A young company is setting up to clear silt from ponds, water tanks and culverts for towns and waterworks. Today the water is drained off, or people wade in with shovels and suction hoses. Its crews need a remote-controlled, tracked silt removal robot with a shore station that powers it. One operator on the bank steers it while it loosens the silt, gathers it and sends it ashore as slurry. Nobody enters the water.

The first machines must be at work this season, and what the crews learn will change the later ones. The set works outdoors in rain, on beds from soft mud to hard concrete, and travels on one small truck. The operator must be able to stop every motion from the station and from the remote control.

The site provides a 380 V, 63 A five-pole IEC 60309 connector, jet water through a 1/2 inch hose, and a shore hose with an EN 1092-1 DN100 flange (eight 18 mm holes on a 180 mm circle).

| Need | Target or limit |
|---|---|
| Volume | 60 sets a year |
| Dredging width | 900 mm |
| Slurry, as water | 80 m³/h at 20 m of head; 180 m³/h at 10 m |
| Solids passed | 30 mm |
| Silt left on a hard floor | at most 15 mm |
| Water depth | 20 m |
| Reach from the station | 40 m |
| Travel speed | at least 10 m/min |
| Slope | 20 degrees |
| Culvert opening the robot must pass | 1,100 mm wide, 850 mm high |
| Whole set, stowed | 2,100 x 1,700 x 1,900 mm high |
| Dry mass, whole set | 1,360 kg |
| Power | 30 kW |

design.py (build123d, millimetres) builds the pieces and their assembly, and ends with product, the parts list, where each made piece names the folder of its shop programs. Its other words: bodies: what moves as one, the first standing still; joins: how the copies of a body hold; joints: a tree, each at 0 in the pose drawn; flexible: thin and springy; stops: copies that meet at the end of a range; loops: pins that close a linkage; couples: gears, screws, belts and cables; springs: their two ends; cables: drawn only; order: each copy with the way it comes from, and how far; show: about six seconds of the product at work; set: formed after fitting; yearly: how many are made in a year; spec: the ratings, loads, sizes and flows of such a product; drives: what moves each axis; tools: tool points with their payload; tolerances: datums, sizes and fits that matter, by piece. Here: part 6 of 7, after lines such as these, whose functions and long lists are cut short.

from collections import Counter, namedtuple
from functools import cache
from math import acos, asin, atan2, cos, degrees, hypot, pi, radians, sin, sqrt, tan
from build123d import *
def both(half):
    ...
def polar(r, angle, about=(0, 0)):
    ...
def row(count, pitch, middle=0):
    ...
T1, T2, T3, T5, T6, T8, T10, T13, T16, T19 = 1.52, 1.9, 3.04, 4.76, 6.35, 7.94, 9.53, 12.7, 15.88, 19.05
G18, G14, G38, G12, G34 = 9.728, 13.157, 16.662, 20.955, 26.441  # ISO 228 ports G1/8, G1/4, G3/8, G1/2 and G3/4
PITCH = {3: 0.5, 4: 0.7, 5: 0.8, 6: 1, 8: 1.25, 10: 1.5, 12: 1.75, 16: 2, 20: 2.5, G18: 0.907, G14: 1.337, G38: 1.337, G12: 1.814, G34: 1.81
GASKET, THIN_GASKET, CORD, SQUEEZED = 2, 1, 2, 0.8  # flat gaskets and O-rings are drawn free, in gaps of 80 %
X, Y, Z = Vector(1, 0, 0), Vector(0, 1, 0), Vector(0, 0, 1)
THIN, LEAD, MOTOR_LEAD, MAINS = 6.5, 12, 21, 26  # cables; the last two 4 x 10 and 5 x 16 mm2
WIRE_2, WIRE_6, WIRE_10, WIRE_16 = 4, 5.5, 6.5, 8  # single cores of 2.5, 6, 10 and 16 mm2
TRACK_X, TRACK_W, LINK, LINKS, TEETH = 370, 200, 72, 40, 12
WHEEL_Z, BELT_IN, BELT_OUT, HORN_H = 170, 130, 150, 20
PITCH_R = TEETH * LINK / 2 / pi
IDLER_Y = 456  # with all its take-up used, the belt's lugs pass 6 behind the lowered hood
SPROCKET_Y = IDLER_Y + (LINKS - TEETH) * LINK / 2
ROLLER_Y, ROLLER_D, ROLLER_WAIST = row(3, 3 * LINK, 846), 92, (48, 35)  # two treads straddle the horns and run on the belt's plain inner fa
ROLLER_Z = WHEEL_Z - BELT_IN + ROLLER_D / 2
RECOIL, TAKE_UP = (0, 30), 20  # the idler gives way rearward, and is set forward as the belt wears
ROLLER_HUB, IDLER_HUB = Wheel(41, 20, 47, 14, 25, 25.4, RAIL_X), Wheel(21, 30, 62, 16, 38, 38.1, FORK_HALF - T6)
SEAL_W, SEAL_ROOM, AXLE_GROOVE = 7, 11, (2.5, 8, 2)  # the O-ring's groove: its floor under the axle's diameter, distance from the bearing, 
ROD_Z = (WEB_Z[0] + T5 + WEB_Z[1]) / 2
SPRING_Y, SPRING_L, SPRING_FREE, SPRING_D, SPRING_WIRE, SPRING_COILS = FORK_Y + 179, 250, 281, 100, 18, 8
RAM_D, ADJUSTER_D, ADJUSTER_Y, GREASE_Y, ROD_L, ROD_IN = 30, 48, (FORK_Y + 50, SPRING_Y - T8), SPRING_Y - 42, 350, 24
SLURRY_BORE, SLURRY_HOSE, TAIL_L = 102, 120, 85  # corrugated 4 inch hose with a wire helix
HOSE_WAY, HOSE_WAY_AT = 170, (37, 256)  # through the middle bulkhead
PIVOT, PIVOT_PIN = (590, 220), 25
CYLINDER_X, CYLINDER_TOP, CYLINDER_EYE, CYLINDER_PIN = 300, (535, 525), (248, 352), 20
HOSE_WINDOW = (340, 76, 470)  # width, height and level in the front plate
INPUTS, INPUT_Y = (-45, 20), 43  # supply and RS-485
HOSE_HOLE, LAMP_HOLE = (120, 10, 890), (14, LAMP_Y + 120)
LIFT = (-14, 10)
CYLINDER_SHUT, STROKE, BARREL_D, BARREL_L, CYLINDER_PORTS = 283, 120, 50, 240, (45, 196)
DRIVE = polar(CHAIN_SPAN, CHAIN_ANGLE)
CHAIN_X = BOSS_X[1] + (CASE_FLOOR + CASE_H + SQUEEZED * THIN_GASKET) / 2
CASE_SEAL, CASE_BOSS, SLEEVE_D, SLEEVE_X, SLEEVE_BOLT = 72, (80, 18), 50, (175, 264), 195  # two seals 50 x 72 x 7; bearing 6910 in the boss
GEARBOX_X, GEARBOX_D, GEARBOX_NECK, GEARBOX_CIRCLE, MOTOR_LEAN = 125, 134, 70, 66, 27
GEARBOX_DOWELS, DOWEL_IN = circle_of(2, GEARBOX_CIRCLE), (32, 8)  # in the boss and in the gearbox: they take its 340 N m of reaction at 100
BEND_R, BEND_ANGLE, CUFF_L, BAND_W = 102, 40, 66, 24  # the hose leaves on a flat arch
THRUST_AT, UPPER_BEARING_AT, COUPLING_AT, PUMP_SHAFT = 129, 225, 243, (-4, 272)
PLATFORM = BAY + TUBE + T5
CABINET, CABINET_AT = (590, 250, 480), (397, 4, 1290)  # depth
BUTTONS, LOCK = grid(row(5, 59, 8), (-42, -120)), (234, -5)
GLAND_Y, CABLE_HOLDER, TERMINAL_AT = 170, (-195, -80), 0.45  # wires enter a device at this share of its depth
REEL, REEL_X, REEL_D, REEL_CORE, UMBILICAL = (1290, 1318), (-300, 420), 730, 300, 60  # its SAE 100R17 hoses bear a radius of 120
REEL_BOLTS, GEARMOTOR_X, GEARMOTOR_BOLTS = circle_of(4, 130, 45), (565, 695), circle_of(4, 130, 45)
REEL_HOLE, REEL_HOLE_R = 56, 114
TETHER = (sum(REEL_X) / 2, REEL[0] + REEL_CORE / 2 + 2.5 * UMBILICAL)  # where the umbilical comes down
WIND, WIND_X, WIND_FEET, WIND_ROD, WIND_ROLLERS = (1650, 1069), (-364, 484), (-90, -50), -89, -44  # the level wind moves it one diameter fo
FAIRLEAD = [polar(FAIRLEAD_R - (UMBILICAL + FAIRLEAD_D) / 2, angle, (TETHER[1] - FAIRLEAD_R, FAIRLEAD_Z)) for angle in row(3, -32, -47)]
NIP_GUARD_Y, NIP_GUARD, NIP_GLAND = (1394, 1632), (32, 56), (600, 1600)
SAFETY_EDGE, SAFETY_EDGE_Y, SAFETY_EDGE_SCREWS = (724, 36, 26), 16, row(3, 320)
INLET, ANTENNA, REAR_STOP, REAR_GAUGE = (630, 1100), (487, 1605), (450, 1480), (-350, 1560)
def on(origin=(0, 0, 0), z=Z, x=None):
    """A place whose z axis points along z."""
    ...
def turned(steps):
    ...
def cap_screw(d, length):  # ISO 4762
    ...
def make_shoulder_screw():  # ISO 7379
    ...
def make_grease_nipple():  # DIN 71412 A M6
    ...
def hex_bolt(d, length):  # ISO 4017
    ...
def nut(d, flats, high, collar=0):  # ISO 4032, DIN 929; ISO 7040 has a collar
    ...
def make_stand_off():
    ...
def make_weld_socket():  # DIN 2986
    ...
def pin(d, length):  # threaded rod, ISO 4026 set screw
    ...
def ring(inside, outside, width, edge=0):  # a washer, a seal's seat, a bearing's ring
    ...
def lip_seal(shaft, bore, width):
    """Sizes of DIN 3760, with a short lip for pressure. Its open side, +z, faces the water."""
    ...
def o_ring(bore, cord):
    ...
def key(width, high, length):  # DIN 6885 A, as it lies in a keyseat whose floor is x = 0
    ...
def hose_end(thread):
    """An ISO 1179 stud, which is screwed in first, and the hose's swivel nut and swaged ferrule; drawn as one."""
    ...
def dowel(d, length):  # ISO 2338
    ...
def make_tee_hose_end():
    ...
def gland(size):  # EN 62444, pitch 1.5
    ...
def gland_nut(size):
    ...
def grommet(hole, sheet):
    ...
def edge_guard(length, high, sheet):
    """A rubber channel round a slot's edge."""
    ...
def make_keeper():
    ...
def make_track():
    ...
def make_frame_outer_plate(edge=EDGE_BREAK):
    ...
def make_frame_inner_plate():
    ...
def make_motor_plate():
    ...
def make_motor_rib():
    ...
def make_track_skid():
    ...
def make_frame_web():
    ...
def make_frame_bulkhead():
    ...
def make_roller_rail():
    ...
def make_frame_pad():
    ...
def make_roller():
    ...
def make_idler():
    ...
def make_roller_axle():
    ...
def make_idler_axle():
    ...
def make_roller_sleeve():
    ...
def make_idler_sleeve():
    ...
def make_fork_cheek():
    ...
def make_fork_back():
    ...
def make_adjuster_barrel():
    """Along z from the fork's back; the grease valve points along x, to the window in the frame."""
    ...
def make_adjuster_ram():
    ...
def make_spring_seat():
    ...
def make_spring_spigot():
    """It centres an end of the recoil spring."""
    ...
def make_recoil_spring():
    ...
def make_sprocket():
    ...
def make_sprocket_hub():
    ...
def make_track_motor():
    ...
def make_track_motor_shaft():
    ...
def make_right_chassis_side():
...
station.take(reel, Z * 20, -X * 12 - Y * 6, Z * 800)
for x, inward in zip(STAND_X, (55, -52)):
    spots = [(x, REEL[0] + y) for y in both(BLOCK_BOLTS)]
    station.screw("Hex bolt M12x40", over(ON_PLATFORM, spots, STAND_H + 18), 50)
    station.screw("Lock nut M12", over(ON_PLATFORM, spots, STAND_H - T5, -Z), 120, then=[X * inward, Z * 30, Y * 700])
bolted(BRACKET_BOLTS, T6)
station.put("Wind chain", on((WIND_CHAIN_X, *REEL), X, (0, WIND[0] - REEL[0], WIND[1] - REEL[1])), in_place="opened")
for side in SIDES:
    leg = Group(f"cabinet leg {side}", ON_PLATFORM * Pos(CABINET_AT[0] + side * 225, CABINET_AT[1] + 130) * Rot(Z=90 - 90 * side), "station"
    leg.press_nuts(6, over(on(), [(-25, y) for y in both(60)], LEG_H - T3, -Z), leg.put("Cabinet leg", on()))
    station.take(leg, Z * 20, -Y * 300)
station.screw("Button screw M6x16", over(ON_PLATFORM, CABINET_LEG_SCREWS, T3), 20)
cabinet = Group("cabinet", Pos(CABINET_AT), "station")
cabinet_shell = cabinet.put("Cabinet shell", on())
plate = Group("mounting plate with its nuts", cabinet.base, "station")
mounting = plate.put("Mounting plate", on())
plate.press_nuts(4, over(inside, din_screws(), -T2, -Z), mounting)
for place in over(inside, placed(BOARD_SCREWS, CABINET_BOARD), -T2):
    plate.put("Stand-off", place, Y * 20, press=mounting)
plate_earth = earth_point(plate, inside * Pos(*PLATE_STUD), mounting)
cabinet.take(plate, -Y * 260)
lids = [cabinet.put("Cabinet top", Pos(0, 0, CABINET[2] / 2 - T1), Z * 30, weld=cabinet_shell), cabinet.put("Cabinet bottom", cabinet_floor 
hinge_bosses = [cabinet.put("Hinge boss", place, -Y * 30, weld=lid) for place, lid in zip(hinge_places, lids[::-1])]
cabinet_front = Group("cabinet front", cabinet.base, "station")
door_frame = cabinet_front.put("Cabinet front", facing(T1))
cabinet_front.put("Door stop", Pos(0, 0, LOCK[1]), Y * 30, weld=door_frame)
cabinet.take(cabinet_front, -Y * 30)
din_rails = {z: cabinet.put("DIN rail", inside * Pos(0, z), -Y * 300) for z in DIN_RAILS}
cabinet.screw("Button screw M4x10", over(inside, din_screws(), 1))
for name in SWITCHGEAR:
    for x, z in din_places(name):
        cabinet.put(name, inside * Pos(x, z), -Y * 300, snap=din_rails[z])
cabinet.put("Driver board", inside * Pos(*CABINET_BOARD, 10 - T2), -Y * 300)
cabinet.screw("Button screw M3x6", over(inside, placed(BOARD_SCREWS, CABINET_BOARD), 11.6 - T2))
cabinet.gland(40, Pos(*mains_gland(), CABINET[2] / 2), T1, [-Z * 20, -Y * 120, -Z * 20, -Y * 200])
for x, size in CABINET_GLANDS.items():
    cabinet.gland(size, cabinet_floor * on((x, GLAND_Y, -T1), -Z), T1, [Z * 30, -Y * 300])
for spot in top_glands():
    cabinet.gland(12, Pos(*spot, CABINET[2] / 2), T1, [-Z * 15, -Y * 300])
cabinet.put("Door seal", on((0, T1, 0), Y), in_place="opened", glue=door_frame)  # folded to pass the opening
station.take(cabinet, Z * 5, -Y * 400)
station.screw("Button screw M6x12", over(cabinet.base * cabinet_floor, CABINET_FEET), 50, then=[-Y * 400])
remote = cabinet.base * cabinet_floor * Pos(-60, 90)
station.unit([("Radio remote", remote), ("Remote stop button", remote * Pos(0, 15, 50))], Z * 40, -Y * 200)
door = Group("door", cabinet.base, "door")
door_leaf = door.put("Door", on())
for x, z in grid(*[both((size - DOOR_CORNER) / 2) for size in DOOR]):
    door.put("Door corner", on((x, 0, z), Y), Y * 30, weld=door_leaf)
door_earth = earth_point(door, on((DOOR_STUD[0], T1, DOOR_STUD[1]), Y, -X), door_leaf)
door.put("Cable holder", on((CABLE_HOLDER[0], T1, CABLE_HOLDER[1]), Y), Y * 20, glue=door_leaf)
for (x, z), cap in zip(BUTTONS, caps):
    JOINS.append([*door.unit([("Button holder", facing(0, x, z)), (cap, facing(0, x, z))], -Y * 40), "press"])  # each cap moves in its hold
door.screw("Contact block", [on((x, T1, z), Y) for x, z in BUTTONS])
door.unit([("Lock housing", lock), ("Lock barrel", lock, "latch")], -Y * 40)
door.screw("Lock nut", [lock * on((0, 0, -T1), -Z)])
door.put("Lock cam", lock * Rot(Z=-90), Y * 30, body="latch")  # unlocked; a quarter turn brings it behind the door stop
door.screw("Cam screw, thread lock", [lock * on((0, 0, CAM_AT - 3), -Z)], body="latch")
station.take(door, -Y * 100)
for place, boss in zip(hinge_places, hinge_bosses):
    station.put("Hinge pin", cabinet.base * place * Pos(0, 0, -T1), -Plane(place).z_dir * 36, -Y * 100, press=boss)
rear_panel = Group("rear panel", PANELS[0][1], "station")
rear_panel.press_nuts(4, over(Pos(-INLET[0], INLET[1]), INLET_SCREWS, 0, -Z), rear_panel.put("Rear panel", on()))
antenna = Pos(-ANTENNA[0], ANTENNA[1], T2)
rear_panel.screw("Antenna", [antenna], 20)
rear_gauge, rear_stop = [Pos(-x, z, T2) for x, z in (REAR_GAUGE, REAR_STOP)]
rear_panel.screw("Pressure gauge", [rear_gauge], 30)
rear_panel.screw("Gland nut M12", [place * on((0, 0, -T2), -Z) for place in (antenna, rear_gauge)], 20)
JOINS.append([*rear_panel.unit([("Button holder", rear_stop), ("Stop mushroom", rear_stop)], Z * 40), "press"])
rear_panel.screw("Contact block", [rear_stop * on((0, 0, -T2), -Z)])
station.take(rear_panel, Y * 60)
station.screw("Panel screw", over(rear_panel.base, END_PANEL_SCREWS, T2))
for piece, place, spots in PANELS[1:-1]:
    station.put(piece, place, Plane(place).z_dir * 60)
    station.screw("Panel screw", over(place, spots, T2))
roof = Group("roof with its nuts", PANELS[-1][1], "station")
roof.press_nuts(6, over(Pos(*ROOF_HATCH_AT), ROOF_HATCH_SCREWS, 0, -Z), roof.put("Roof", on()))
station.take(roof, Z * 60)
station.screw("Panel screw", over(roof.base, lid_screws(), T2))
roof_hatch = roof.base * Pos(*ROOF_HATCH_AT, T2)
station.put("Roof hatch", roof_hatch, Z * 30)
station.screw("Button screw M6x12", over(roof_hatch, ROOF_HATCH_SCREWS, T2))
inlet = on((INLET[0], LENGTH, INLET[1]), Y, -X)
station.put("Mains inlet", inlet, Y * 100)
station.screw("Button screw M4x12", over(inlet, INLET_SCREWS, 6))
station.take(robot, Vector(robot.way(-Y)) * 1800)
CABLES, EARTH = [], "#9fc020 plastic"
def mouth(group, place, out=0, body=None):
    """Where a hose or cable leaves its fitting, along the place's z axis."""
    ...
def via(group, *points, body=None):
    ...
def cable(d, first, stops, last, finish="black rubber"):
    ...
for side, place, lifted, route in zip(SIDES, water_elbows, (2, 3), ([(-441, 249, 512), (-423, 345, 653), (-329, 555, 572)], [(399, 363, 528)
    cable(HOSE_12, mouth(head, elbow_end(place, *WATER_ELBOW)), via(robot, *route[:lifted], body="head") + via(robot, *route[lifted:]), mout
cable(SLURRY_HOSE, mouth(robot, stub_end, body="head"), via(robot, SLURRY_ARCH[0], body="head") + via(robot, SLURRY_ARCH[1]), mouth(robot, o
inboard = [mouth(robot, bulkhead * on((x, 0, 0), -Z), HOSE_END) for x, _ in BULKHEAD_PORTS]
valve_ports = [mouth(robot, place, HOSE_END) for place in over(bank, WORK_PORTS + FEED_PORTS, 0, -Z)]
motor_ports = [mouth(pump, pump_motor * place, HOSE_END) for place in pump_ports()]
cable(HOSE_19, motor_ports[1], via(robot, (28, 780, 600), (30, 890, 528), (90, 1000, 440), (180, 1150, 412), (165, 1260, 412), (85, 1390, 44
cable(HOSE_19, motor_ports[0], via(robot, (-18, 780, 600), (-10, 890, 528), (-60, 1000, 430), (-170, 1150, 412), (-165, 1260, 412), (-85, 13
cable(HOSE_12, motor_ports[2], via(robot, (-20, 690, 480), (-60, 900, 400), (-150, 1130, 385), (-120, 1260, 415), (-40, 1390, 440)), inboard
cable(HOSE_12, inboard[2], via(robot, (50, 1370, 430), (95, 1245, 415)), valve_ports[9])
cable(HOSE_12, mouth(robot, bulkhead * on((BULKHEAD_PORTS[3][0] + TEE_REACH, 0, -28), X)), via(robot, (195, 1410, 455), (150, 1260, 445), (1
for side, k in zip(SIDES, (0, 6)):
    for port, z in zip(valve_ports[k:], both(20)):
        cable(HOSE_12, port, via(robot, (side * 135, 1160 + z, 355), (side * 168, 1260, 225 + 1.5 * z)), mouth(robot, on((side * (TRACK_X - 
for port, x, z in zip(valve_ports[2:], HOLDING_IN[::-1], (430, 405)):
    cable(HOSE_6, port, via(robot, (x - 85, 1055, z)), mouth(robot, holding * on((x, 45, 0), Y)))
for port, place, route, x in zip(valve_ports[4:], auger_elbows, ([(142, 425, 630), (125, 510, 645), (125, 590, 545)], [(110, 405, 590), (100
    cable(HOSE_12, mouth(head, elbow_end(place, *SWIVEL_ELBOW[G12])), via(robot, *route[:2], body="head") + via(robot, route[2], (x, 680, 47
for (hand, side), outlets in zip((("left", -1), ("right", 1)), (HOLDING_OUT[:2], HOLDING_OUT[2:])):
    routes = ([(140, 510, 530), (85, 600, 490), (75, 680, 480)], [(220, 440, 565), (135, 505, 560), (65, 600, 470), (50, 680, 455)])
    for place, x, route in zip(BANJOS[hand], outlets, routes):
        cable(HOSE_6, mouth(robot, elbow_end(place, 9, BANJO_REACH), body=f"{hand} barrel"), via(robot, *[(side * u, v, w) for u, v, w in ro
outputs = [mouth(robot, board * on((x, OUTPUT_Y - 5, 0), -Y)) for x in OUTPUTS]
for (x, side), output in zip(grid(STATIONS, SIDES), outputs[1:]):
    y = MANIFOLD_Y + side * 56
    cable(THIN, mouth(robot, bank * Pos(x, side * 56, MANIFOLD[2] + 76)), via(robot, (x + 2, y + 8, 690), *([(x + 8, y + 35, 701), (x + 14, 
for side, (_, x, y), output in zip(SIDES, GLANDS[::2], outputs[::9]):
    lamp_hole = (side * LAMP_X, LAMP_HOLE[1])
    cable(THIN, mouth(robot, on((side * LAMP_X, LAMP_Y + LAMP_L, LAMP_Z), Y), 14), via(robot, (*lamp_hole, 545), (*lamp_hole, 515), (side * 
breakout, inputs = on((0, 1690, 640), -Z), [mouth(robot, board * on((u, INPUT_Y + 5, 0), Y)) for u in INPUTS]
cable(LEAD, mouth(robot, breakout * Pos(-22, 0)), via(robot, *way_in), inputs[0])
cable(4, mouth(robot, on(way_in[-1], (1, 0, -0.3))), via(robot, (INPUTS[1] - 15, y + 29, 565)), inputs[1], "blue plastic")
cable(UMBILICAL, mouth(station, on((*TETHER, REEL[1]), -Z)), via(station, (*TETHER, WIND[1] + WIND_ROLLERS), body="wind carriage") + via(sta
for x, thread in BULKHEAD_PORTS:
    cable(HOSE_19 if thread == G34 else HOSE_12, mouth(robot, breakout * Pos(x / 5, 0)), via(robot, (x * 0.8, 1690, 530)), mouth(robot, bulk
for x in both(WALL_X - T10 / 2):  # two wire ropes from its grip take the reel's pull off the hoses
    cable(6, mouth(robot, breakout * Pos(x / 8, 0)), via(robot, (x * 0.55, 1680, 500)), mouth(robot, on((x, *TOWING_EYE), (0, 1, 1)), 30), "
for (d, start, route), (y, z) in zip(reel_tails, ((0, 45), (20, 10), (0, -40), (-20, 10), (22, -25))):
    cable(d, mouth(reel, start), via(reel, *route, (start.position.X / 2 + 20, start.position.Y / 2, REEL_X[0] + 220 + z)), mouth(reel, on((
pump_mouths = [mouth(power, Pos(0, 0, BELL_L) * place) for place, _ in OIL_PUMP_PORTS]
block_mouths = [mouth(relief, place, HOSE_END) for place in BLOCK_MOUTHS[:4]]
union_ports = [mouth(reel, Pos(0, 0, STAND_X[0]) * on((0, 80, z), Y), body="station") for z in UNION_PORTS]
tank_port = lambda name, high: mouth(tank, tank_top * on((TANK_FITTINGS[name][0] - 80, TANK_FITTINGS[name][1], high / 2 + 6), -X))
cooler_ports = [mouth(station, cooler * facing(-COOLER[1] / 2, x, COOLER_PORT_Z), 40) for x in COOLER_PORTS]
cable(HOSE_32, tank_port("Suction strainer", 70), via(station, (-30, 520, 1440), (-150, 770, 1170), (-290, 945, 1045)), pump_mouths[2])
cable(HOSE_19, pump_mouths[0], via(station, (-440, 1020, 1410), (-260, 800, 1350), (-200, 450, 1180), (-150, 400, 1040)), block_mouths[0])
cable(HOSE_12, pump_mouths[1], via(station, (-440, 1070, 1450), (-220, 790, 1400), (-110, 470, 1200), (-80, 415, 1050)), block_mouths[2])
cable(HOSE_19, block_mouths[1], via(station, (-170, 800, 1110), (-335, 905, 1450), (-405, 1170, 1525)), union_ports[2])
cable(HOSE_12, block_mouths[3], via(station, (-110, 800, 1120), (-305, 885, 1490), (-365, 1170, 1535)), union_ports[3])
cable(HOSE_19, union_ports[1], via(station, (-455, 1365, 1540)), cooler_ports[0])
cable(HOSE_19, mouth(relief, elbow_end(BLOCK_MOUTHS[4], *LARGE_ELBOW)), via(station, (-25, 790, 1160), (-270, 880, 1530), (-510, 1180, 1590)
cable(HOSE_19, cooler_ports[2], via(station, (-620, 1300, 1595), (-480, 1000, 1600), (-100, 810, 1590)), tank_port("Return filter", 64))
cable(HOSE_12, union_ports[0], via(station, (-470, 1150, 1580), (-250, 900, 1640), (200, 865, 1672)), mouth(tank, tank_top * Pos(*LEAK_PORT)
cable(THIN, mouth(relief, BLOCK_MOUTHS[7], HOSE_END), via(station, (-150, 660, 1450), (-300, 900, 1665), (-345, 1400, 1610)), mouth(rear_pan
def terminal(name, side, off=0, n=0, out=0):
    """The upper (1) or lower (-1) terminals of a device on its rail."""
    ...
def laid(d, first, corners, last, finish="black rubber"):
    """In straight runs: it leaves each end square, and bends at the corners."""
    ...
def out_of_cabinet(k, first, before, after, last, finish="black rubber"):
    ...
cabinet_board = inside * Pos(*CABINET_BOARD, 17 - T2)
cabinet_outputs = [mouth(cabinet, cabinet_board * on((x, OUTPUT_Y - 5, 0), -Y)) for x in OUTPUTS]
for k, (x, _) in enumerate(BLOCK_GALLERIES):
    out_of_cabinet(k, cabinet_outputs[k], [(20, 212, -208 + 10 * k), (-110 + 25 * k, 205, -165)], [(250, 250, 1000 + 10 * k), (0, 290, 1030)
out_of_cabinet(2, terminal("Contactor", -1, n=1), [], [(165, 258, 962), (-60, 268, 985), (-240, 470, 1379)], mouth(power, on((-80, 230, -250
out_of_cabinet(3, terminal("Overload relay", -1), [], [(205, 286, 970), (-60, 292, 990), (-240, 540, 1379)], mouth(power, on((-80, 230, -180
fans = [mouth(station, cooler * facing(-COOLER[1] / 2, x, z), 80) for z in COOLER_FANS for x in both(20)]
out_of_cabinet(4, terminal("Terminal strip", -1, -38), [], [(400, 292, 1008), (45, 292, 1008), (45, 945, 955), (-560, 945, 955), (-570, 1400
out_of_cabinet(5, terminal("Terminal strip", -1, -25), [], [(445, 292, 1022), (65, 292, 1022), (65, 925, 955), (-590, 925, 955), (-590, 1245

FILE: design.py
out_of_cabinet(6, terminal("Reel inverter", -1), [], [(510, 280, 1000), (705, 280, 1010), (705, 900, 1100), (728, 980, 1280), (728, 1040, 1575)], mouth(reel, on((-195, 215, GEARMOTOR_X[0] + GEARMOTOR_L / 2), Y), body="station"))
laid(MAINS, terminal("Circuit breaker", 1), via(cabinet, (*mains_gland(), 368)) + via(station, (712, 215, 1628), (712, 1360, 1628), *[(INLET[0], 1530, z) for z in (1628, INLET[1])]), mouth(station, inlet * on((0, 0, -60), -Z)))
out_of_cabinet(7, terminal("Terminal strip", -1, -12), [], [(600, 270, 1000), (725, 290, 1030)], mouth(tank, thermostat, 32))
out_of_cabinet(8, terminal("Terminal strip", -1, 50), [], [(558, 90, 944)], mouth(station, platform_earth), EARTH)
laid(THIN, terminal("Radio receiver", 1, 4), via(cabinet, (*top_glands()[0], ANTENNA[1] - CABINET_AT[2])), mouth(rear_panel, antenna * on((0, 0, -11), -Z)))
laid(THIN, terminal("Terminal strip", 1, -50.5), via(cabinet, (104, 150, 75), *[(REAR_STOP[0] - CABINET_AT[0], y, z) for y, z in ((150, 170), (GLAND_Y, 205), (GLAND_Y, ANTENNA[1] - CABINET_AT[2]))]) + via(station, (REAR_STOP[0], 1540, ANTENNA[1])),
     mouth(rear_panel, rear_stop * on((0, 0, -T2 - 45), -Z)))
edge_half, edge_z = SAFETY_EDGE[0] / 2, PLATFORM - T5 - NIP_GUARD[1] - 10
laid(THIN, mouth(rear_panel, rear_stop * on((0, -12, -T2 - 45), -Z)), via(station, (*NIP_GLAND, 1400), (*NIP_GLAND, edge_z)), mouth(station, safety_edges[1] * on((edge_half, 0, -10), X)))
laid(THIN, mouth(station, safety_edges[1] * on((-edge_half, 0, -10), -X)), via(station, (-345, 1600, edge_z), (-345, 1290, edge_z - 10), (-275, 1290, edge_z - 10)),
     mouth(station, safety_edges[0] * on((edge_half - 30, SAFETY_EDGE[1] / 2, -10), Y)))


def wire(d, colour, first, last):
    """Between two devices, in front of them all."""
    stubs = [(place * Pos(0, 0, 3.5 * d)).position for _, place in (first, last)]
    laid(d, first, [("station", Vector(p.X, CABINET_AT[1] + 85, p.Z)) for p in stubs], last, f"{colour} plastic")


for off, out, colour in zip(row(3, 17), row(3, 7, 15), ("brown", "black", "grey")):
    cable(WIRE_16, terminal("Circuit breaker", -1, off), [], terminal("Contactor", 1, off), f"{colour} plastic")
    for side, n in ((1, 0), (-1, 1)):
        laid(WIRE_10, terminal("Contactor", side, off, n, out), [], terminal("Contactor", side, off, n + 1, out), f"{colour} plastic")
    wire(WIRE_10, colour, terminal("Contactor", -1, off), terminal("Overload relay", 1, off))
for off, out in ((-17, 10), (0, -20)):  # the star point
    laid(WIRE_6, terminal("Contactor", 1, off, 2, out), [], terminal("Contactor", 1, 17, 2, 10), "black plastic")
laid(WIRE_16, mouth(cabinet, Pos(*mains_gland(), CABINET[2] / 2) * on((0, (WIRE_16 - MAINS) / 2, 0), -Z), 11), via(cabinet, (mains_gland()[0], 72, 201), (165, 72, 201), (165, 72, 37)), terminal("Terminal strip", 1, 20), EARTH)
wire(WIRE_16, "#9fc020", terminal("Terminal strip", 1, 45), mouth(cabinet, plate_earth))
for colour, first, last in (("brown", terminal("Circuit breaker", -1, 34), terminal("Auxiliary breaker", 1)), ("brown", terminal("Auxiliary breaker", -1, 17), terminal("Phase monitor", -1)),
                            ("brown", terminal("Auxiliary breaker", -1, -17), terminal("Terminal strip", 1, -32)), ("brown", terminal("Phase monitor", 1), terminal("Power supply", 1, -20)),
                            ("brown", terminal("Auxiliary breaker", -1), terminal("Reel inverter", 1)), ("blue", terminal("Power supply", 1, 30), terminal("Terminal strip", 1, -45)),
                            ("blue", terminal("Radio receiver", -1), terminal("Terminal strip", 1, -20)), ("blue", terminal("Star-delta timer", -1, -7), terminal("Stop relay", -1)),
                            ("blue", terminal("Star-delta timer", 1), terminal("Contactor", -1, 24, 2)), ("blue", terminal("Radio receiver", -1, -20), terminal("Reel inverter", 1, 28)),
                            ("blue", terminal("Terminal strip", 1, 32), terminal("Radio receiver", -1, 35)), ("blue", terminal("Radio receiver", 1, -45), terminal("Stop relay", 1, 6)),
                            ("blue", terminal("Stop relay", -1, -7), terminal("Reel inverter", 1, -28)), ("blue", terminal("Stop relay", -1, 7), terminal("Valve contactor", -1)),
                            ("blue", terminal("Valve contactor", 1, -12), terminal("Stop relay", 1, -6)), ("blue", terminal("Terminal strip", 1, -6), terminal("Valve contactor", 1, 14)),
                            ("blue", terminal("Valve contactor", -1, 14), terminal("Terminal strip", 1, 8)),
                            *[("blue", terminal("Terminal strip", -1, off), mouth(cabinet, cabinet_board * on((x, INPUT_Y + 5, 0), Y))) for x, off in zip(INPUTS, (-52, -47.5))]):
    wire(WIRE_2, colour, first, last)
door_wires = [(mouth(door, on((x, T1 + 45, z), Y)), [(x - 15, 62, -80), (-148, 56, -80)], "blue plastic") for x, z in BUTTONS] + [(mouth(door, door_earth), [(-160, 12, -120)], EARTH)]
for k, (first, run, finish) in enumerate(door_wires):
    y, z = polar(5.5, 360 * k / len(door_wires), (T1 + 14, CABLE_HOLDER[1]))
    loop = via(cabinet, (-255, 80, -125 + k), (-225, 104, -130 + k), (-170, 100, -85 + k), (152 + 3.5 * k, 100, -45))
    laid(3, first, via(door, *run, *[(CABLE_HOLDER[0] + x, y, z) for x in (25, -25)]) + loop, terminal("Terminal strip", -1, 6 + 3.5 * k), finish)

GREEN, YELLOW, GREY, PALE = "#62c20f paint", "#f7b800 paint", "#4f5866 paint", "#d9dce6 paint"
S235, S355, DC01, C45, STAINLESS, ALUMINIUM = "mild steel S235", "structural steel S355", "steel DC01", "steel C45", "stainless steel 304", "aluminium 6061-T6"


def made(folder, material, finish):
    return {"folder": folder, "material": material, "finish": finish}


def bought(name, finish=None, grams=None, material=None, threads=()):
    words = {"finish": finish, "grams": grams, "material": material, "threads": list(threads)}
    return {"bought": name, **{word: value for word, value in words.items() if value}}

def thread(d, start, way, length, male=False, pitch=None):
    return {"male": male, "d": d, "pitch": pitch or PITCH.get(d, 1.5), "from": list(Vector(start)), "to": list(Vector(start) + Vector(way) * length)}


def stud(d, length):
    return [thread(d, (0, 0, 0), -Z, length, True)]


def tapped(d, spots, z, length, way=-Z):
    return [thread(d, (x, y, z), way, length) for x, y in spots]


def seats(size, d, *levels, x=0):
    """Bearing seats of a round piece, held to a band about the size as drawn."""
    return {"features": [{"at": [x + d / 2, 0, z], "size": size} for z in levels]}


def hinge(name, parent, group, at, axis=X, moves=None, **words):
    return {"name": name, "type": "hinge", "on": parent, "moves": moves or name, "at": group.point(at), "axis": group.way(axis), **words}


def slide(name, parent, moves, at, axis, span, **words):
    return {"name": name, "type": "slide", "on": parent, "moves": moves, "at": robot.point(at), "axis": robot.way(Vector(axis).normalized()), "range": list(span), **words}


HANDS = (("left", -1, 1), ("right", 1, 2))
JOINTS = [slide("travel", "station", "chassis", (0, 850, 0), -Y, (0, 600), loose=True),
          hinge("lift", "chassis", robot, (0, *PIVOT), -X, "head", range=list(LIFT)),
          hinge("auger", "head", head, (0, 0, 0)),
          hinge("jack shaft", "head", head, (CHAIN_X, *DRIVE)),
          hinge("auger motor shaft", "head", head, (GEARBOX_X, *DRIVE), motor_way),
          hinge("impeller", "head", pump, (0, 0, THRUST_AT), -Z),
          hinge("oil pump", "station", power, (0, 0, 0), Z, "main rotor"),
          hinge("reel", "station", reel, (0, 0, 0), Z),
          hinge("wind screw", "station", wind, (0, 0, 0), Z),
          {"name": "wind carriage", "type": "slide", "on": "station", "moves": "wind carriage", "at": [TETHER[0], *WIND], "axis": list(X), "range": list(both((REEL_W - UMBILICAL) / 2))},
          *[hinge(f"fairlead roller {k}", "station", station, (TETHER[0], *spot)) for k, spot in enumerate(FAIRLEAD, 1)],
          hinge("door", "station", cabinet, (*HINGE, 0), -Z, range=[0, 108], holds_by="hand"),
          hinge("latch", "door", cabinet, (LOCK[0], 0, LOCK[1]), -Y, range=[0, 90], holds_by=["Lock barrel-1", "Lock housing-1"])]  # by the bought lock's own tumblers
COUPLES = [{"follows": "jack shaft", "drive": "auger", "between": ["Drive sprocket-1", "Auger sprocket-1"], "belt": "Chain-1"},
           {"follows": "wind screw", "drive": "reel", "between": wind_sprockets, "belt": "Wind chain-1"},
           {"follows": "wind carriage", "drive": "wind screw", "ratio": UMBILICAL / 360, "between": ["Wind carriage-1", "Wind screw-1"], "unit": True},
           {"follows": "auger motor shaft", "drive": "jack shaft", "ratio": -1, "between": ["Gearbox input-1", "Gearbox output-1"], "unit": True}]
LOOPS, SPRINGS = [], []


def drive(joint, fixed, moving, rated, peak, rpm, n=1, **words):
    return {"joint": joint, "by": [f"{fixed}-{n}", f"{moving}-{n}"], "rated": rated, "peak": peak, "speed": round(6 * rpm, 1), **words}


# Rated at 12 to 14 MPa, peak at 16, for which the parts are sized; with the relief valves at 14 the impeller gets 50 N m; shut valves hold the tracks, and both cylinders lift on their rod side
DRIVES = [drive("lift", "Cylinder barrel", "Cylinder rod", 5000, 6700, 0.8, brake=True),
          drive("auger", "Auger motor", "Auger motor shaft", 350, 440, 100),
          drive("impeller", "Pump motor", "Pump motor shaft", 54, 58, 2080),  # after the leakage of pump and motor, and 2 MPa lost in the umbilical
          drive("oil pump", "Main motor", "Main motor rotor", 195, 400, 1470),
          drive("reel", "Gearmotor", "Gearmotor sleeve", 600, 800, 10, brake=True)]
for hand, side, n in HANDS:
    x, extension = side * TRACK_X, CYLINDER_L - CYLINDER_SHUT
    JOINTS += [hinge(f"{hand} sprocket", "chassis", robot, (x, SPROCKET_Y, WHEEL_Z)),
               slide(f"{hand} recoil", "chassis", f"{hand} idler fork", (x, IDLER_Y, WHEEL_Z), Y, RECOIL),
               hinge(f"{hand} idler", f"{hand} idler fork", robot, (x, IDLER_Y, WHEEL_Z)),
               *[hinge(f"{hand} roller {k}", "chassis", robot, (x, y, ROLLER_Z)) for k, y in enumerate(ROLLER_Y, 1)],
               hinge(f"{hand} barrel", "chassis", robot, (side * CYLINDER_X, *CYLINDER_TOP)),
               slide(f"{hand} rod", f"{hand} barrel", f"{hand} rod", (side * CYLINDER_X, *CYLINDER_EYE), cylinder_way, (-extension, STROKE - extension))]
    LOOPS.append({"between": [f"{hand} rod", "head"], "at": robot.point((side * CYLINDER_X, *CYLINDER_EYE)), "axis": robot.way(X)})
    COUPLES.append({"follows": f"{hand} idler", "drive": f"{hand} sprocket", "between": [f"Idler-{n}", f"Sprocket-{n}"], "belt": f"Track-{n}"})
    DRIVES.append(drive(f"{hand} sprocket", "Track motor", "Track motor shaft", 500, 700, 17.4, n))
    SPRINGS.append({"copy": f"Recoil spring-{n}", "from": [f"{hand} idler fork", robot.point((x, SPRING_Y, ROD_Z))], "to": ["chassis", robot.point((x, SPRING_Y + SPRING_L, ROD_Z))]})


def driving(run):
    """The robot so far out of its bay: sprockets and rollers turn, and the reel pays out."""
    turns = {f"{hand} {wheel}": degrees(run / r) for hand, _, _ in HANDS for wheel, r in (("sprocket", PITCH_R), *[(f"roller {k}", ROLLER_D / 2) for k in (1, 2, 3)])}
    return {"travel": run, "reel": -degrees(run / (REEL_CORE / 2 + 2.5 * UMBILICAL)), **turns}


def pumping(turns):
    return {"auger": 360 * turns, "impeller": 1440 * turns, "oil pump": 1080 * turns}

if __name__ == "__main__":
    assembly = Compound(children=[
        *[at * make_base_end_rail() for at in PLACES["Base end rail"]],  # Base end rail
        *[at * make_base_side_rail() for at in PLACES["Base side rail"]],  # Base side rail
        *[at * make_bearer() for at in PLACES["Bearer"]],  # Bearer
        *[at * make_left_post() for at in PLACES["Left post"]],  # Left post
        *[at * make_right_post() for at in PLACES["Right post"]],  # Right post
        *[at * make_end_rail() for at in PLACES["End rail"]],  # End rail
        *[at * make_side_rail() for at in PLACES["Side rail"]],  # Side rail
        *[at * make_floor_plate() for at in PLACES["Floor plate"]],  # Floor plate
        *[at * make_platform() for at in PLACES["Platform"]],  # Platform
        *[at * make_motor_pad() for at in PLACES["Motor pad"]],  # Motor pad
        *[at * make_fairlead_cheek() for at in PLACES["Fairlead cheek"]],  # Fairlead cheek
        *[at * make_nip_guard() for at in PLACES["Nip guard"]],  # Nip guard
        *[at * make_cabinet_leg() for at in PLACES["Cabinet leg"]],  # Cabinet leg
        *[at * make_reel_stand() for at in PLACES["Reel stand"]],  # Reel stand
        *[at * make_gearmotor_bracket() for at in PLACES["Gearmotor bracket"]],  # Gearmotor bracket
        *[at * make_tank_shell() for at in PLACES["Tank shell"]],  # Tank shell
        *[at * make_tank_side() for at in PLACES["Tank side"]],  # Tank side
        *[at * make_tank_baffle() for at in PLACES["Tank baffle"]],  # Tank baffle
        *[at * make_tank_end() for at in PLACES["Tank end"]],  # Tank end
        *[at * make_tank_top() for at in PLACES["Tank top"]],  # Tank top
        *[at * make_tank_foot() for at in PLACES["Tank foot"]],  # Tank foot
        *[at * make_tank_hatch() for at in PLACES["Tank hatch"]],  # Tank hatch
        *[at * make_front_panel() for at in PLACES["Front panel"]],  # Front panel
        *[at * make_rear_panel() for at in PLACES["Rear panel"]],  # Rear panel
        *[at * make_side_panel() for at in PLACES["Side panel"]],  # Side panel
        *[at * make_roof() for at in PLACES["Roof"]],  # Roof
        *[at * make_roof_hatch() for at in PLACES["Roof hatch"]],  # Roof hatch
        *[at * make_cabinet_shell() for at in PLACES["Cabinet shell"]],  # Cabinet shell
        *[at * make_cabinet_top() for at in PLACES["Cabinet top"]],  # Cabinet top
        *[at * make_cabinet_bottom() for at in PLACES["Cabinet bottom"]],  # Cabinet bottom
        *[at * make_cabinet_front() for at in PLACES["Cabinet front"]],  # Cabinet front
        *[at * make_mounting_plate() for at in PLACES["Mounting plate"]],  # Mounting plate
        *[at * make_door() for at in PLACES["Door"]],  # Door
        *[at * make_door_corner() for at in PLACES["Door corner"]],  # Door corner
        *[at * make_door_stop() for at in PLACES["Door stop"]],  # Door stop
        *[at * make_door_seal() for at in PLACES["Door seal"]],  # Door seal
        *[at * make_cooler_seal() for at in PLACES["Cooler seal"]],  # Cooler seal
        *[at * make_reel_drum() for at in PLACES["Reel drum"]],  # Reel drum
        *[at * make_reel_flange() for at in PLACES["Reel flange"]],  # Reel flange
        *[at * make_reel_shaft() for at in PLACES["Reel shaft"]],  # Reel shaft
        *[at * make_reel_hub() for at in PLACES["Reel hub"]],  # Reel hub
        *[at * make_hinge_boss() for at in PLACES["Hinge boss"]],  # Hinge boss
        *[at * dowel(5, 32) for at in PLACES["Hinge pin"]],  # Hinge pin
        *[at * make_relief_block() for at in PLACES["Relief block"]],  # Relief block
        *[at * make_valve_manifold() for at in PLACES["Valve manifold"]],  # Valve manifold
        *[at * make_hose_bulkhead() for at in PLACES["Hose bulkhead"]],  # Hose bulkhead
        *[at * make_hatch_gasket() for at in PLACES["Hatch gasket"]],  # Hatch gasket
        *[at * make_box_gasket() for at in PLACES["Box gasket"]],  # Box gasket
        *[at * make_manifold_gasket() for at in PLACES["Manifold gasket"]],  # Manifold gasket
        *[at * make_chain_gasket() for at in PLACES["Chain gasket"]],  # Chain gasket
        *[at * make_stub_gasket() for at in PLACES["Stub gasket"]],  # Stub gasket
        *[at * make_hood_filler() for at in PLACES["Hood filler"]],  # Hood filler
        *[at * make_driver_board() for at in PLACES["Driver board"]],  # Driver board
        *[at * make_frame_web() for at in PLACES["Frame web"]],  # Frame web
        *[at * make_frame_bulkhead() for at in PLACES["Frame bulkhead"]],  # Frame bulkhead
        *[at * make_frame_inner_plate() for at in PLACES["Frame inner plate"]],  # Frame inner plate
        *[at * make_frame_outer_plate() for at in PLACES["Frame outer plate"]],  # Frame outer plate
        *[at * make_frame_pad() for at in PLACES["Frame pad"]],  # Frame pad
        *[at * make_motor_plate() for at in PLACES["Motor plate"]],  # Motor plate
        *[at * make_motor_rib() for at in PLACES["Motor rib"]],  # Motor rib
        *[at * make_track_skid() for at in PLACES["Track skid"]],  # Track skid
        *[at * make_fork_cheek() for at in PLACES["Fork cheek"]],  # Fork cheek
        *[at * make_fork_back() for at in PLACES["Fork back"]],  # Fork back
        *[at * make_roller_rail() for at in PLACES["Roller rail"]],  # Roller rail
        *[at * make_roller() for at in PLACES["Roller"]],  # Roller
        *[at * make_sprocket_hub() for at in PLACES["Sprocket hub"]],  # Sprocket hub
        *[at * make_idler() for at in PLACES["Idler"]],  # Idler
        *[at * make_sprocket() for at in PLACES["Sprocket"]],  # Sprocket
        *[at * make_roller_axle() for at in PLACES["Roller axle"]],  # Roller axle
        *[at * make_idler_axle() for at in PLACES["Idler axle"]],  # Idler axle
        *[at * make_pivot_pin() for at in PLACES["Pivot pin"]],  # Pivot pin
        *[at * make_cylinder_pin() for at in PLACES["Cylinder pin"]],  # Cylinder pin
        *[at * make_roller_sleeve() for at in PLACES["Roller sleeve"]],  # Roller sleeve
        *[at * make_idler_sleeve() for at in PLACES["Idler sleeve"]],  # Idler sleeve
        *[at * make_keeper() for at in PLACES["Keeper"]],  # Keeper
        *[at * make_spring_seat() for at in PLACES["Spring seat"]],  # Spring seat
        *[at * make_spring_spigot() for at in PLACES["Spring spigot"]],  # Spring spigot
        *[at * make_clamp_plate() for at in PLACES["Clamp plate"]],  # Clamp plate
        *[at * make_water_pipe() for at in PLACES["Water pipe"]],  # Water pipe
        *[at * make_spray_bar() for at in PLACES["Spray bar"]],  # Spray bar
        *[at * make_pipe_socket() for at in PLACES["Pipe socket"]],  # Pipe socket
        *[at * make_auger_stub() for at in PLACES["Auger stub"]],  # Auger stub
        *[at * make_auger_drive_shaft() for at in PLACES["Auger drive shaft"]],  # Auger drive shaft
        *[at * make_recoil_spring() for at in PLACES["Recoil spring"]],  # Recoil spring
        *[at * make_chassis_bulkhead() for at in PLACES["Chassis bulkhead"]],  # Chassis bulkhead
        *[at * make_left_chassis_side() for at in PLACES["Left chassis side"]],  # Left chassis side
        *[at * make_right_chassis_side() for at in PLACES["Right chassis side"]],  # Right chassis side
        *[at * make_chassis_front() for at in PLACES["Chassis front"]],  # Chassis front
        *[at * make_chassis_rear() for at in PLACES["Chassis rear"]],  # Chassis rear
        *[at * make_outlet_pipe() for at in PLACES["Outlet pipe"]],  # Outlet pipe
        *[at * make_outlet_collar() for at in PLACES["Outlet collar"]],  # Outlet collar
        *[at * make_outlet_flange() for at in PLACES["Outlet flange"]],  # Outlet flange
        *[at * make_pivot_lug() for at in PLACES["Pivot lug"]],  # Pivot lug
        *[at * make_pivot_brace() for at in PLACES["Pivot brace"]],  # Pivot brace
        *[at * make_cylinder_lug() for at in PLACES["Cylinder lug"]],  # Cylinder lug
        *[at * make_gusset() for at in PLACES["Gusset"]],  # Gusset
        *[at * make_towing_eye() for at in PLACES["Towing eye"]],  # Towing eye
        *[at * make_deck() for at in PLACES["Deck"]],  # Deck
        *[at * make_box_shell() for at in PLACES["Box shell"]],  # Box shell
        *[at * make_box_end() for at in PLACES["Box end"]],  # Box end
        *[at * make_box_flange() for at in PLACES["Box flange"]],  # Box flange
        *[at * make_manifold_backing() for at in PLACES["Manifold backing"]],  # Manifold backing
        *[at * make_lamp_bracket() for at in PLACES["Lamp bracket"]],  # Lamp bracket
        *[at * make_hood_shell() for at in PLACES["Hood shell"]],  # Hood shell
        *[at * make_hood_beam() for at in PLACES["Hood beam"]],  # Hood beam
        *[at * make_hood_end_plate() for at in PLACES["Hood end plate"]],  # Hood end plate
        *[at * make_hood_lug() for at in PLACES["Hood lug"]],  # Hood lug
        *[at * make_guard_frame() for at in PLACES["Guard frame"]],  # Guard frame
        *[at * make_guard() for at in PLACES["Guard"]],  # Guard
        *[at * make_pump_seat() for at in PLACES["Pump seat"]],  # Pump seat
        *[at * make_suction_duct() for at in PLACES["Suction duct"]],  # Suction duct
        *[at * make_duct_end() for at in PLACES["Duct end"]],  # Duct end
        *[at * make_branch_duct() for at in PLACES["Branch duct"]],  # Branch duct
        *[at * make_scraper_blade() for at in PLACES["Scraper blade"]],  # Scraper blade
        *[at * make_sill_stay() for at in PLACES["Sill stay"]],  # Sill stay
        *[at * make_arm_rim() for at in PLACES["Arm rim"]],  # Arm rim
        *[at * make_left_arm_plate() for at in PLACES["Left arm plate"]],  # Left arm plate
        *[at * make_right_arm_plate() for at in PLACES["Right arm plate"]],  # Right arm plate
        *[at * make_pivot_boss() for at in PLACES["Pivot boss"]],  # Pivot boss
        *[at * make_drive_boss() for at in PLACES["Drive boss"]],  # Drive boss
        *[at * make_spray_stand() for at in PLACES["Spray stand"]],  # Spray stand
        *[at * make_spray_shelf() for at in PLACES["Spray shelf"]],  # Spray shelf
        *[at * make_long_drum() for at in PLACES["Long drum"]],  # Long drum
        *[at * make_short_drum() for at in PLACES["Short drum"]],  # Short drum
        *[at * make_drum_hub() for at in PLACES["Drum hub"]],  # Drum hub
        *[at * make_left_hand_flight() for at in PLACES["Left hand flight"]],  # Left hand flight
        *[at * make_right_hand_flight() for at in PLACES["Right hand flight"]],  # Right hand flight
        *[at * make_auger_bearing_housing() for at in PLACES["Auger bearing housing"]],  # Auger bearing housing
        *[at * make_housing_shim() for at in PLACES["Housing shim"]],  # Housing shim
        *[at * make_grit_collar() for at in PLACES["Grit collar"]],  # Grit collar
        *[at * make_pivot_bush() for at in PLACES["Pivot bush"]],  # Pivot bush
        *[at * make_chain_case() for at in PLACES["Chain case"]],  # Chain case
        *[at * make_chain_cover() for at in PLACES["Chain cover"]],  # Chain cover
        *[at * make_chain_shoe() for at in PLACES["Chain shoe"]],  # Chain shoe
        *[at * make_pump_coupling() for at in PLACES["Pump coupling"]],  # Pump coupling
        *[at * make_volute() for at in PLACES["Volute"]],  # Volute
        *[at * make_impeller() for at in PLACES["Impeller"]],  # Impeller
        *[at * make_wear_plate() for at in PLACES["Wear plate"]],  # Wear plate
        *[at * make_pump_shaft() for at in PLACES["Pump shaft"]],  # Pump shaft
        *[at * make_auger_sprocket() for at in PLACES["Auger sprocket"]],  # Auger sprocket
        *[at * make_seal_plate() for at in PLACES["Seal plate"]],  # Seal plate
        *[at * make_bearing_housing() for at in PLACES["Bearing housing"]],  # Bearing housing
        *[at * make_housing_rib() for at in PLACES["Housing rib"]],  # Housing rib
        *[at * make_seal_housing() for at in PLACES["Seal housing"]],  # Seal housing
        *[at * make_stub_flange() for at in PLACES["Stub flange"]],  # Stub flange
        *[at * make_track() for at in PLACES["Track"]],  # Track
        *[at * make_track_motor() for at in PLACES["Track motor"]],  # Track motor
        *[at * make_track_motor_shaft() for at in PLACES["Track motor shaft"]],  # Track motor shaft
        *[at * ring(20, 28.6, 14, 0.6) for at in PLACES["Wheel bearing inner ring"]],  # Wheel bearing inner ring
        *[at * ring(28.7, 47, 14, 0.6) for at in PLACES["Wheel bearing outer ring"]],  # Wheel bearing outer ring
        *[at * lip_seal(25, 47, SEAL_W) for at in PLACES["Wheel seal"]],  # Wheel seal
        *[at * o_ring(ROLLER_HUB.axle - AXLE_GROOVE[0], 1.5) for at in PLACES["Axle O-ring"]],  # Axle O-ring
        *[at * ring(30, 42, 16, 0.6) for at in PLACES["Idler bearing inner ring"]],  # Idler bearing inner ring
        *[at * ring(42.1, 62, 16, 0.6) for at in PLACES["Idler bearing outer ring"]],  # Idler bearing outer ring
        *[at * lip_seal(38, 62, SEAL_W) for at in PLACES["Idler seal"]],  # Idler seal
        *[at * o_ring(IDLER_HUB.axle - AXLE_GROOVE[0], 1.5) for at in PLACES["Idler O-ring"]],  # Idler O-ring
        *[at * lip_seal(38, 62, SEAL_W) for at in PLACES["Auger seal"]],  # Auger seal
        *[at * lip_seal(49.7, CASE_SEAL, SEAL_W) for at in PLACES["Chain seal"]],  # Chain seal
        *[at * ring(35, 45, 14, 0.6) for at in PLACES["Auger bearing inner ring"]],  # Auger bearing inner ring
        *[at * ring(45.1, 62, 14, 0.6) for at in PLACES["Auger bearing outer ring"]],  # Auger bearing outer ring
        *[at * ring(30, 42, 16, 0.6) for at in PLACES["Thrust bearing inner ring"]],  # Thrust bearing inner ring
        *[at * ring(42.1, 62, 16, 0.6) for at in PLACES["Thrust bearing outer ring"]],  # Thrust bearing outer ring
        *[at * ring(30, 42, 16, 0.6) for at in PLACES["Upper bearing inner ring"]],  # Upper bearing inner ring
        *[at * ring(42.1, 62, 16, 0.6) for at in PLACES["Upper bearing outer ring"]],  # Upper bearing outer ring
        *[at * ring(30, 35, 17, 0.6) for at in PLACES["Needle bearing inner ring"]],  # Needle bearing inner ring
        *[at * ring(35.1, 47, 17, 0.6) for at in PLACES["Needle bearing outer ring"]],  # Needle bearing outer ring
        *[at * pin(20, ROD_L) for at in PLACES["Tension rod"]],  # Tension rod
        *[at * make_adjuster_barrel() for at in PLACES["Adjuster barrel"]],  # Adjuster barrel
        *[at * make_adjuster_ram() for at in PLACES["Adjuster ram"]],  # Adjuster ram
        *[at * make_cylinder_barrel() for at in PLACES["Cylinder barrel"]],  # Cylinder barrel
        *[at * make_cylinder_rod() for at in PLACES["Cylinder rod"]],  # Cylinder rod
        *[at * make_cylinder_rod_eye() for at in PLACES["Cylinder rod eye"]],  # Cylinder rod eye
        *[at * make_banjo() for at in PLACES["Banjo"]],  # Banjo
        *[at * make_lifting_eye() for at in PLACES["Lifting eye"]],  # Lifting eye
        *[at * hose_end(G12) for at in PLACES["Hose end"]],  # Hose end
        *[at * hose_end(G38) for at in PLACES["Small hose end"]],  # Small hose end
        *[at * hose_end(G34) for at in PLACES["Large hose end"]],  # Large hose end
        *[at * make_tee_hose_end() for at in PLACES["Tee hose end"]],  # Tee hose end
        *[at * swivel_elbow(G12) for at in PLACES["Oil elbow"]],  # Oil elbow
        *[at * port_adapter(G12) for at in PLACES["Port adapter"]],  # Port adapter
        *[at * port_adapter(G34) for at in PLACES["Large port adapter"]],  # Large port adapter
        *[at * swivel_elbow(G34) for at in PLACES["Large swivel elbow"]],  # Large swivel elbow
        *[at * make_water_elbow() for at in PLACES["Water elbow"]],  # Water elbow
        *[at * make_water_tail() for at in PLACES["Water tail"]],  # Water tail
        *[at * make_large_oil_elbow() for at in PLACES["Large oil elbow"]],  # Large oil elbow
        *[at * ring(SLURRY_BORE, SLURRY_HOSE, CUFF_L) for at in PLACES["Hose cuff"]],  # Hose cuff
        *[at * make_hose_tail() for at in PLACES["Hose tail"]],  # Hose tail
        *[at * make_discharge_bend() for at in PLACES["Discharge bend"]],  # Discharge bend
        *[at * make_hose_clamp() for at in PLACES["Hose clamp"]],  # Hose clamp
        *[at * edge_guard(*HOSE_WINDOW[:2], T8) for at in PLACES["Window guard"]],  # Window guard
        *[at * make_slot_guard() for at in PLACES["Slot guard"]],  # Slot guard
        *[at * make_safety_edge() for at in PLACES["Safety edge"]],  # Safety edge
        *[at * make_weld_socket() for at in PLACES["Weld socket"]],  # Weld socket
        *[at * make_circlip() for at in PLACES["Circlip"]],  # Circlip
        *[at * make_housing_circlip() for at in PLACES["Housing circlip"]],  # Housing circlip
        *[at * make_grease_nipple() for at in PLACES["Grease nipple"]],  # Grease nipple
        *[at * make_case_bearing_inner_ring() for at in PLACES["Case bearing inner ring"]],  # Case bearing inner ring
        *[at * make_case_bearing_outer_ring() for at in PLACES["Case bearing outer ring"]],  # Case bearing outer ring
        *[at * make_nozzle() for at in PLACES["Nozzle"]],  # Nozzle
        *[at * make_clamp_half() for at in PLACES["Clamp half"]],  # Clamp half
        *[at * make_solenoid_valve() for at in PLACES["Solenoid valve"]],  # Solenoid valve
        *[at * make_holding_valve() for at in PLACES["Holding valve"]],  # Holding valve
        *[at * make_pressure_compensator() for at in PLACES["Pressure compensator"]],  # Pressure compensator
        *[at * make_earth_lug() for at in PLACES["Earth lug"]],  # Earth lug
        *[at * ring(6.4, 11, 0.7) for at in PLACES["Earth lock washer"]],  # Earth lock washer
        *[at * turned([(0, 0), (6, 0), (6, 16, 0.6), (0, 16)]) for at in PLACES["Press stud"]],  # Press stud
        *[at * make_weld_stud() for at in PLACES["Weld stud"]],  # Weld stud
        *[at * nut(6, 10, 5.2) for at in PLACES["Earth nut"]],  # Earth nut
        *[at * make_cable_holder() for at in PLACES["Cable holder"]],  # Cable holder
        *[at * make_stand_off() for at in PLACES["Stand-off"]],  # Stand-off
        *[at * make_lamp_housing() for at in PLACES["Lamp housing"]],  # Lamp housing
        *[at * make_lamp_face() for at in PLACES["Lamp face"]],  # Lamp face
        *[at * make_lamp_lenses() for at in PLACES["Lamp lenses"]],  # Lamp lenses
        *[at * make_gearbox() for at in PLACES["Gearbox"]],  # Gearbox
        *[at * make_gearbox_input() for at in PLACES["Gearbox input"]],  # Gearbox input
        *[at * make_gearbox_output() for at in PLACES["Gearbox output"]],  # Gearbox output
        *[at * dowel(8, sum(DOWEL_IN)) for at in PLACES["Gearbox dowel"]],  # Gearbox dowel
        *[at * make_auger_motor() for at in PLACES["Auger motor"]],  # Auger motor
        *[at * make_auger_motor_shaft() for at in PLACES["Auger motor shaft"]],  # Auger motor shaft
        *[at * make_drive_sprocket() for at in PLACES["Drive sprocket"]],  # Drive sprocket
        *[at * make_chain() for at in PLACES["Chain"]],  # Chain
        *[at * make_pump_motor() for at in PLACES["Pump motor"]],  # Pump motor
        *[at * make_pump_motor_shaft() for at in PLACES["Pump motor shaft"]],  # Pump motor shaft
        *[at * ring(31, 45.08, 8, 0.5) for at in PLACES["Seal seat"]],  # Seal seat
        *[at * make_seal_head() for at in PLACES["Seal head"]],  # Seal head
        *[at * o_ring(58.8, 2) for at in PLACES["O-ring 58"]],  # O-ring 58
        *[at * o_ring(66.8, 2) for at in PLACES["O-ring 66"]],  # O-ring 66
        *[at * o_ring(63, CORD) for at in PLACES["O-ring 63"]],  # O-ring 63
        *[at * o_ring(72, CORD) for at in PLACES["O-ring 72"]],  # O-ring 72
        *[at * o_ring(82, CORD) for at in PLACES["O-ring 82"]],  # O-ring 82
        *[at * key(8, 7, PUMP_KEY_L) for at in PLACES["Pump key"]],  # Pump key
        *[at * key(10, 8, REEL_KEY[1]) for at in PLACES["Reel key"]],  # Reel key
        *[at * make_main_motor() for at in PLACES["Main motor"]],  # Main motor
        *[at * make_main_motor_rotor() for at in PLACES["Main motor rotor"]],  # Main motor rotor
        *[at * make_jaw_coupling() for at in PLACES["Jaw coupling"]],  # Jaw coupling
        *[at * make_bell_housing() for at in PLACES["Bell housing"]],  # Bell housing
        *[at * make_oil_pump() for at in PLACES["Oil pump"]],  # Oil pump
        *[at * make_oil_pump_shaft() for at in PLACES["Oil pump shaft"]],  # Oil pump shaft
        *[at * tank_fitting(260, 64, 31) for at in PLACES["Return filter"]],  # Return filter
        *[at * tank_fitting(520, 70, 44) for at in PLACES["Suction strainer"]],  # Suction strainer
        *[at * tank_fitting(100, 50, 0) for at in PLACES["Breather"]],  # Breather
        *[at * make_level_gauge() for at in PLACES["Level gauge"]],  # Level gauge
        *[at * make_gauge_bolt() for at in PLACES["Gauge bolt"]],  # Gauge bolt
        *[at * make_relief_cartridge() for at in PLACES["Relief cartridge"]],  # Relief cartridge
        *[at * make_pressure_gauge() for at in PLACES["Pressure gauge"]],  # Pressure gauge
        *[at * make_oil_cooler() for at in PLACES["Oil cooler"]],  # Oil cooler
        *[at * make_oil_thermostat() for at in PLACES["Oil thermostat"]],  # Oil thermostat
        *[at * make_umbilical_coil() for at in PLACES["Umbilical coil"]],  # Umbilical coil
        *[at * make_rotary_union() for at in PLACES["Rotary union"]],  # Rotary union
        *[at * make_union_rotor() for at in PLACES["Union rotor"]],  # Union rotor
        *[at * make_pillow_block() for at in PLACES["Pillow block"]],  # Pillow block
        *[at * make_pillow_block_insert() for at in PLACES["Pillow block insert"]],  # Pillow block insert
        *[at * make_gearmotor() for at in PLACES["Gearmotor"]],  # Gearmotor
        *[at * make_gearmotor_sleeve() for at in PLACES["Gearmotor sleeve"]],  # Gearmotor sleeve
        *[at * make_wind_frame() for at in PLACES["Wind frame"]],  # Wind frame
        *[at * make_wind_screw() for at in PLACES["Wind screw"]],  # Wind screw
        *[at * make_wind_carriage() for at in PLACES["Wind carriage"]],  # Wind carriage
        *[at * make_wind_sprocket() for at in PLACES["Wind sprocket"]],  # Wind sprocket
        *[at * make_wind_chain() for at in PLACES["Wind chain"]],  # Wind chain
        *[at * make_fairlead_axle() for at in PLACES["Fairlead axle"]],  # Fairlead axle
        *[at * make_fairlead_roller() for at in PLACES["Fairlead roller"]],  # Fairlead roller
        *[at * make_mains_inlet() for at in PLACES["Mains inlet"]],  # Mains inlet
        *[at * make_antenna() for at in PLACES["Antenna"]],  # Antenna
        *[at * make_din_rail() for at in PLACES["DIN rail"]],  # DIN rail
        *[at * din_device("Circuit breaker") for at in PLACES["Circuit breaker"]],  # Circuit breaker
        *[at * din_device("Auxiliary breaker") for at in PLACES["Auxiliary breaker"]],  # Auxiliary breaker
        *[at * din_device("End clamp") for at in PLACES["End clamp"]],  # End clamp
        *[at * din_device("Phase monitor") for at in PLACES["Phase monitor"]],  # Phase monitor
        *[at * din_device("Power supply") for at in PLACES["Power supply"]],  # Power supply
        *[at * din_device("Radio receiver") for at in PLACES["Radio receiver"]],  # Radio receiver
        *[at * din_device("Star-delta timer") for at in PLACES["Star-delta timer"]],  # Star-delta timer
        *[at * din_device("Stop relay") for at in PLACES["Stop relay"]],  # Stop relay
        *[at * din_device("Contactor") for at in PLACES["Contactor"]],  # Contactor
        *[at * din_device("Valve contactor") for at in PLACES["Valve contactor"]],  # Valve contactor
        *[at * din_device("Reel inverter") for at in PLACES["Reel inverter"]],  # Reel inverter
        *[at * din_device("Overload relay") for at in PLACES["Overload relay"]],  # Overload relay
        *[at * din_device("Terminal strip") for at in PLACES["Terminal strip"]],  # Terminal strip
        *[at * gland(12) for at in PLACES["Gland M12"]],  # Gland M12
        *[at * gland_nut(12) for at in PLACES["Gland nut M12"]],  # Gland nut M12
        *[at * gland(16) for at in PLACES["Gland M16"]],  # Gland M16
        *[at * gland_nut(16) for at in PLACES["Gland nut M16"]],  # Gland nut M16
        *[at * gland(20) for at in PLACES["Gland M20"]],  # Gland M20
        *[at * gland_nut(20) for at in PLACES["Gland nut M20"]],  # Gland nut M20
        *[at * gland(32) for at in PLACES["Gland M32"]],  # Gland M32
        *[at * gland_nut(32) for at in PLACES["Gland nut M32"]],  # Gland nut M32
        *[at * gland(40) for at in PLACES["Gland M40"]],  # Gland M40
        *[at * gland_nut(40) for at in PLACES["Gland nut M40"]],  # Gland nut M40
        *[at * grommet(LAMP_HOLE[0], T3) for at in PLACES["Lamp grommet"]],  # Lamp grommet
        *[at * grommet(HOSE_HOLE[0], T3) for at in PLACES["Hose grommet"]],  # Hose grommet
        *[at * grommet(HOSE_WAY, T5) for at in PLACES["Slurry grommet"]],  # Slurry grommet
        *[at * grommet(REEL_HOLE, T5) for at in PLACES["Reel grommet"]],  # Reel grommet
        *[at * make_remote() for at in PLACES["Radio remote"]],  # Radio remote
        *[at * make_remote_stop() for at in PLACES["Remote stop button"]],  # Remote stop button
        *[at * make_button_holder() for at in PLACES["Button holder"]],  # Button holder
        *[at * make_button_cap() for at in PLACES["Red button"]],  # Red button
        *[at * make_button_cap() for at in PLACES["Green button"]],  # Green button
        *[at * make_selector_knob() for at in PLACES["Selector knob"]],  # Selector knob
        *[at * make_stop_mushroom() for at in PLACES["Stop mushroom"]],  # Stop mushroom
        *[at * make_contact_block() for at in PLACES["Contact block"]],  # Contact block
        *[at * make_lock_housing() for at in PLACES["Lock housing"]],  # Lock housing
        *[at * make_lock_barrel() for at in PLACES["Lock barrel"]],  # Lock barrel
        *[at * make_lock_cam() for at in PLACES["Lock cam"]],  # Lock cam
        *[at * gland_nut(22) for at in PLACES["Lock nut"]],  # Lock nut
        *[at * cap_screw(5, 50) for at in PLACES["Cap screw M5x50"]],  # Cap screw M5x50
        *[at * cap_screw(6, 25) for at in PLACES["Cap screw M6x25"]],  # Cap screw M6x25
        *[at * cap_screw(6, 45) for at in PLACES["Cap screw M6x45"]],  # Cap screw M6x45
        *[at * cap_screw(8, 16) for at in PLACES["Cap screw M8x16"]],  # Cap screw M8x16
        *[at * cap_screw(8, 20) for at in PLACES["Cap screw M8x20"]],  # Cap screw M8x20
        *[at * cap_screw(8, 25) for at in PLACES["Cap screw M8x25"]],  # Cap screw M8x25
        *[at * cap_screw(8, 30) for at in PLACES["Cap screw M8x30"]],  # Cap screw M8x30
        *[at * cap_screw(10, 25) for at in PLACES["Cap screw M10x25"]],  # Cap screw M10x25
        *[at * cap_screw(12, 50) for at in PLACES["Cap screw M12x50"]],  # Cap screw M12x50
        *[at * hex_bolt(6, 50) for at in PLACES["Hex bolt M6x50"]],  # Hex bolt M6x50
        *[at * hex_bolt(10, 20) for at in PLACES["Hex bolt M10x20"]],  # Hex bolt M10x20
        *[at * hex_bolt(12, 20) for at in PLACES["Hex bolt M12x20"]],  # Hex bolt M12x20
        *[at * hex_bolt(12, 30) for at in PLACES["Hex bolt M12x30"]],  # Hex bolt M12x30
        *[at * hex_bolt(12, 40) for at in PLACES["Hex bolt M12x40"]],  # Hex bolt M12x40
        *[at * hex_bolt(16, 35) for at in PLACES["Hex bolt M16x35"]],  # Hex bolt M16x35
        *[at * hex_bolt(16, 60) for at in PLACES["Hex bolt M16x60"]],  # Hex bolt M16x60
        *[at * cap_screw(6, 20) for at in PLACES["Housing bolt"]],  # Housing bolt
        *[at * cap_screw(12, 70) for at in PLACES["Shear bolt, thread lock"]],  # Shear bolt, thread lock
        *[at * cap_screw(10, 25) for at in PLACES["Axle screw, thread lock"]],  # Axle screw, thread lock
        *[at * make_shoulder_screw() for at in PLACES["Shoulder screw, thread lock"]],  # Shoulder screw, thread lock
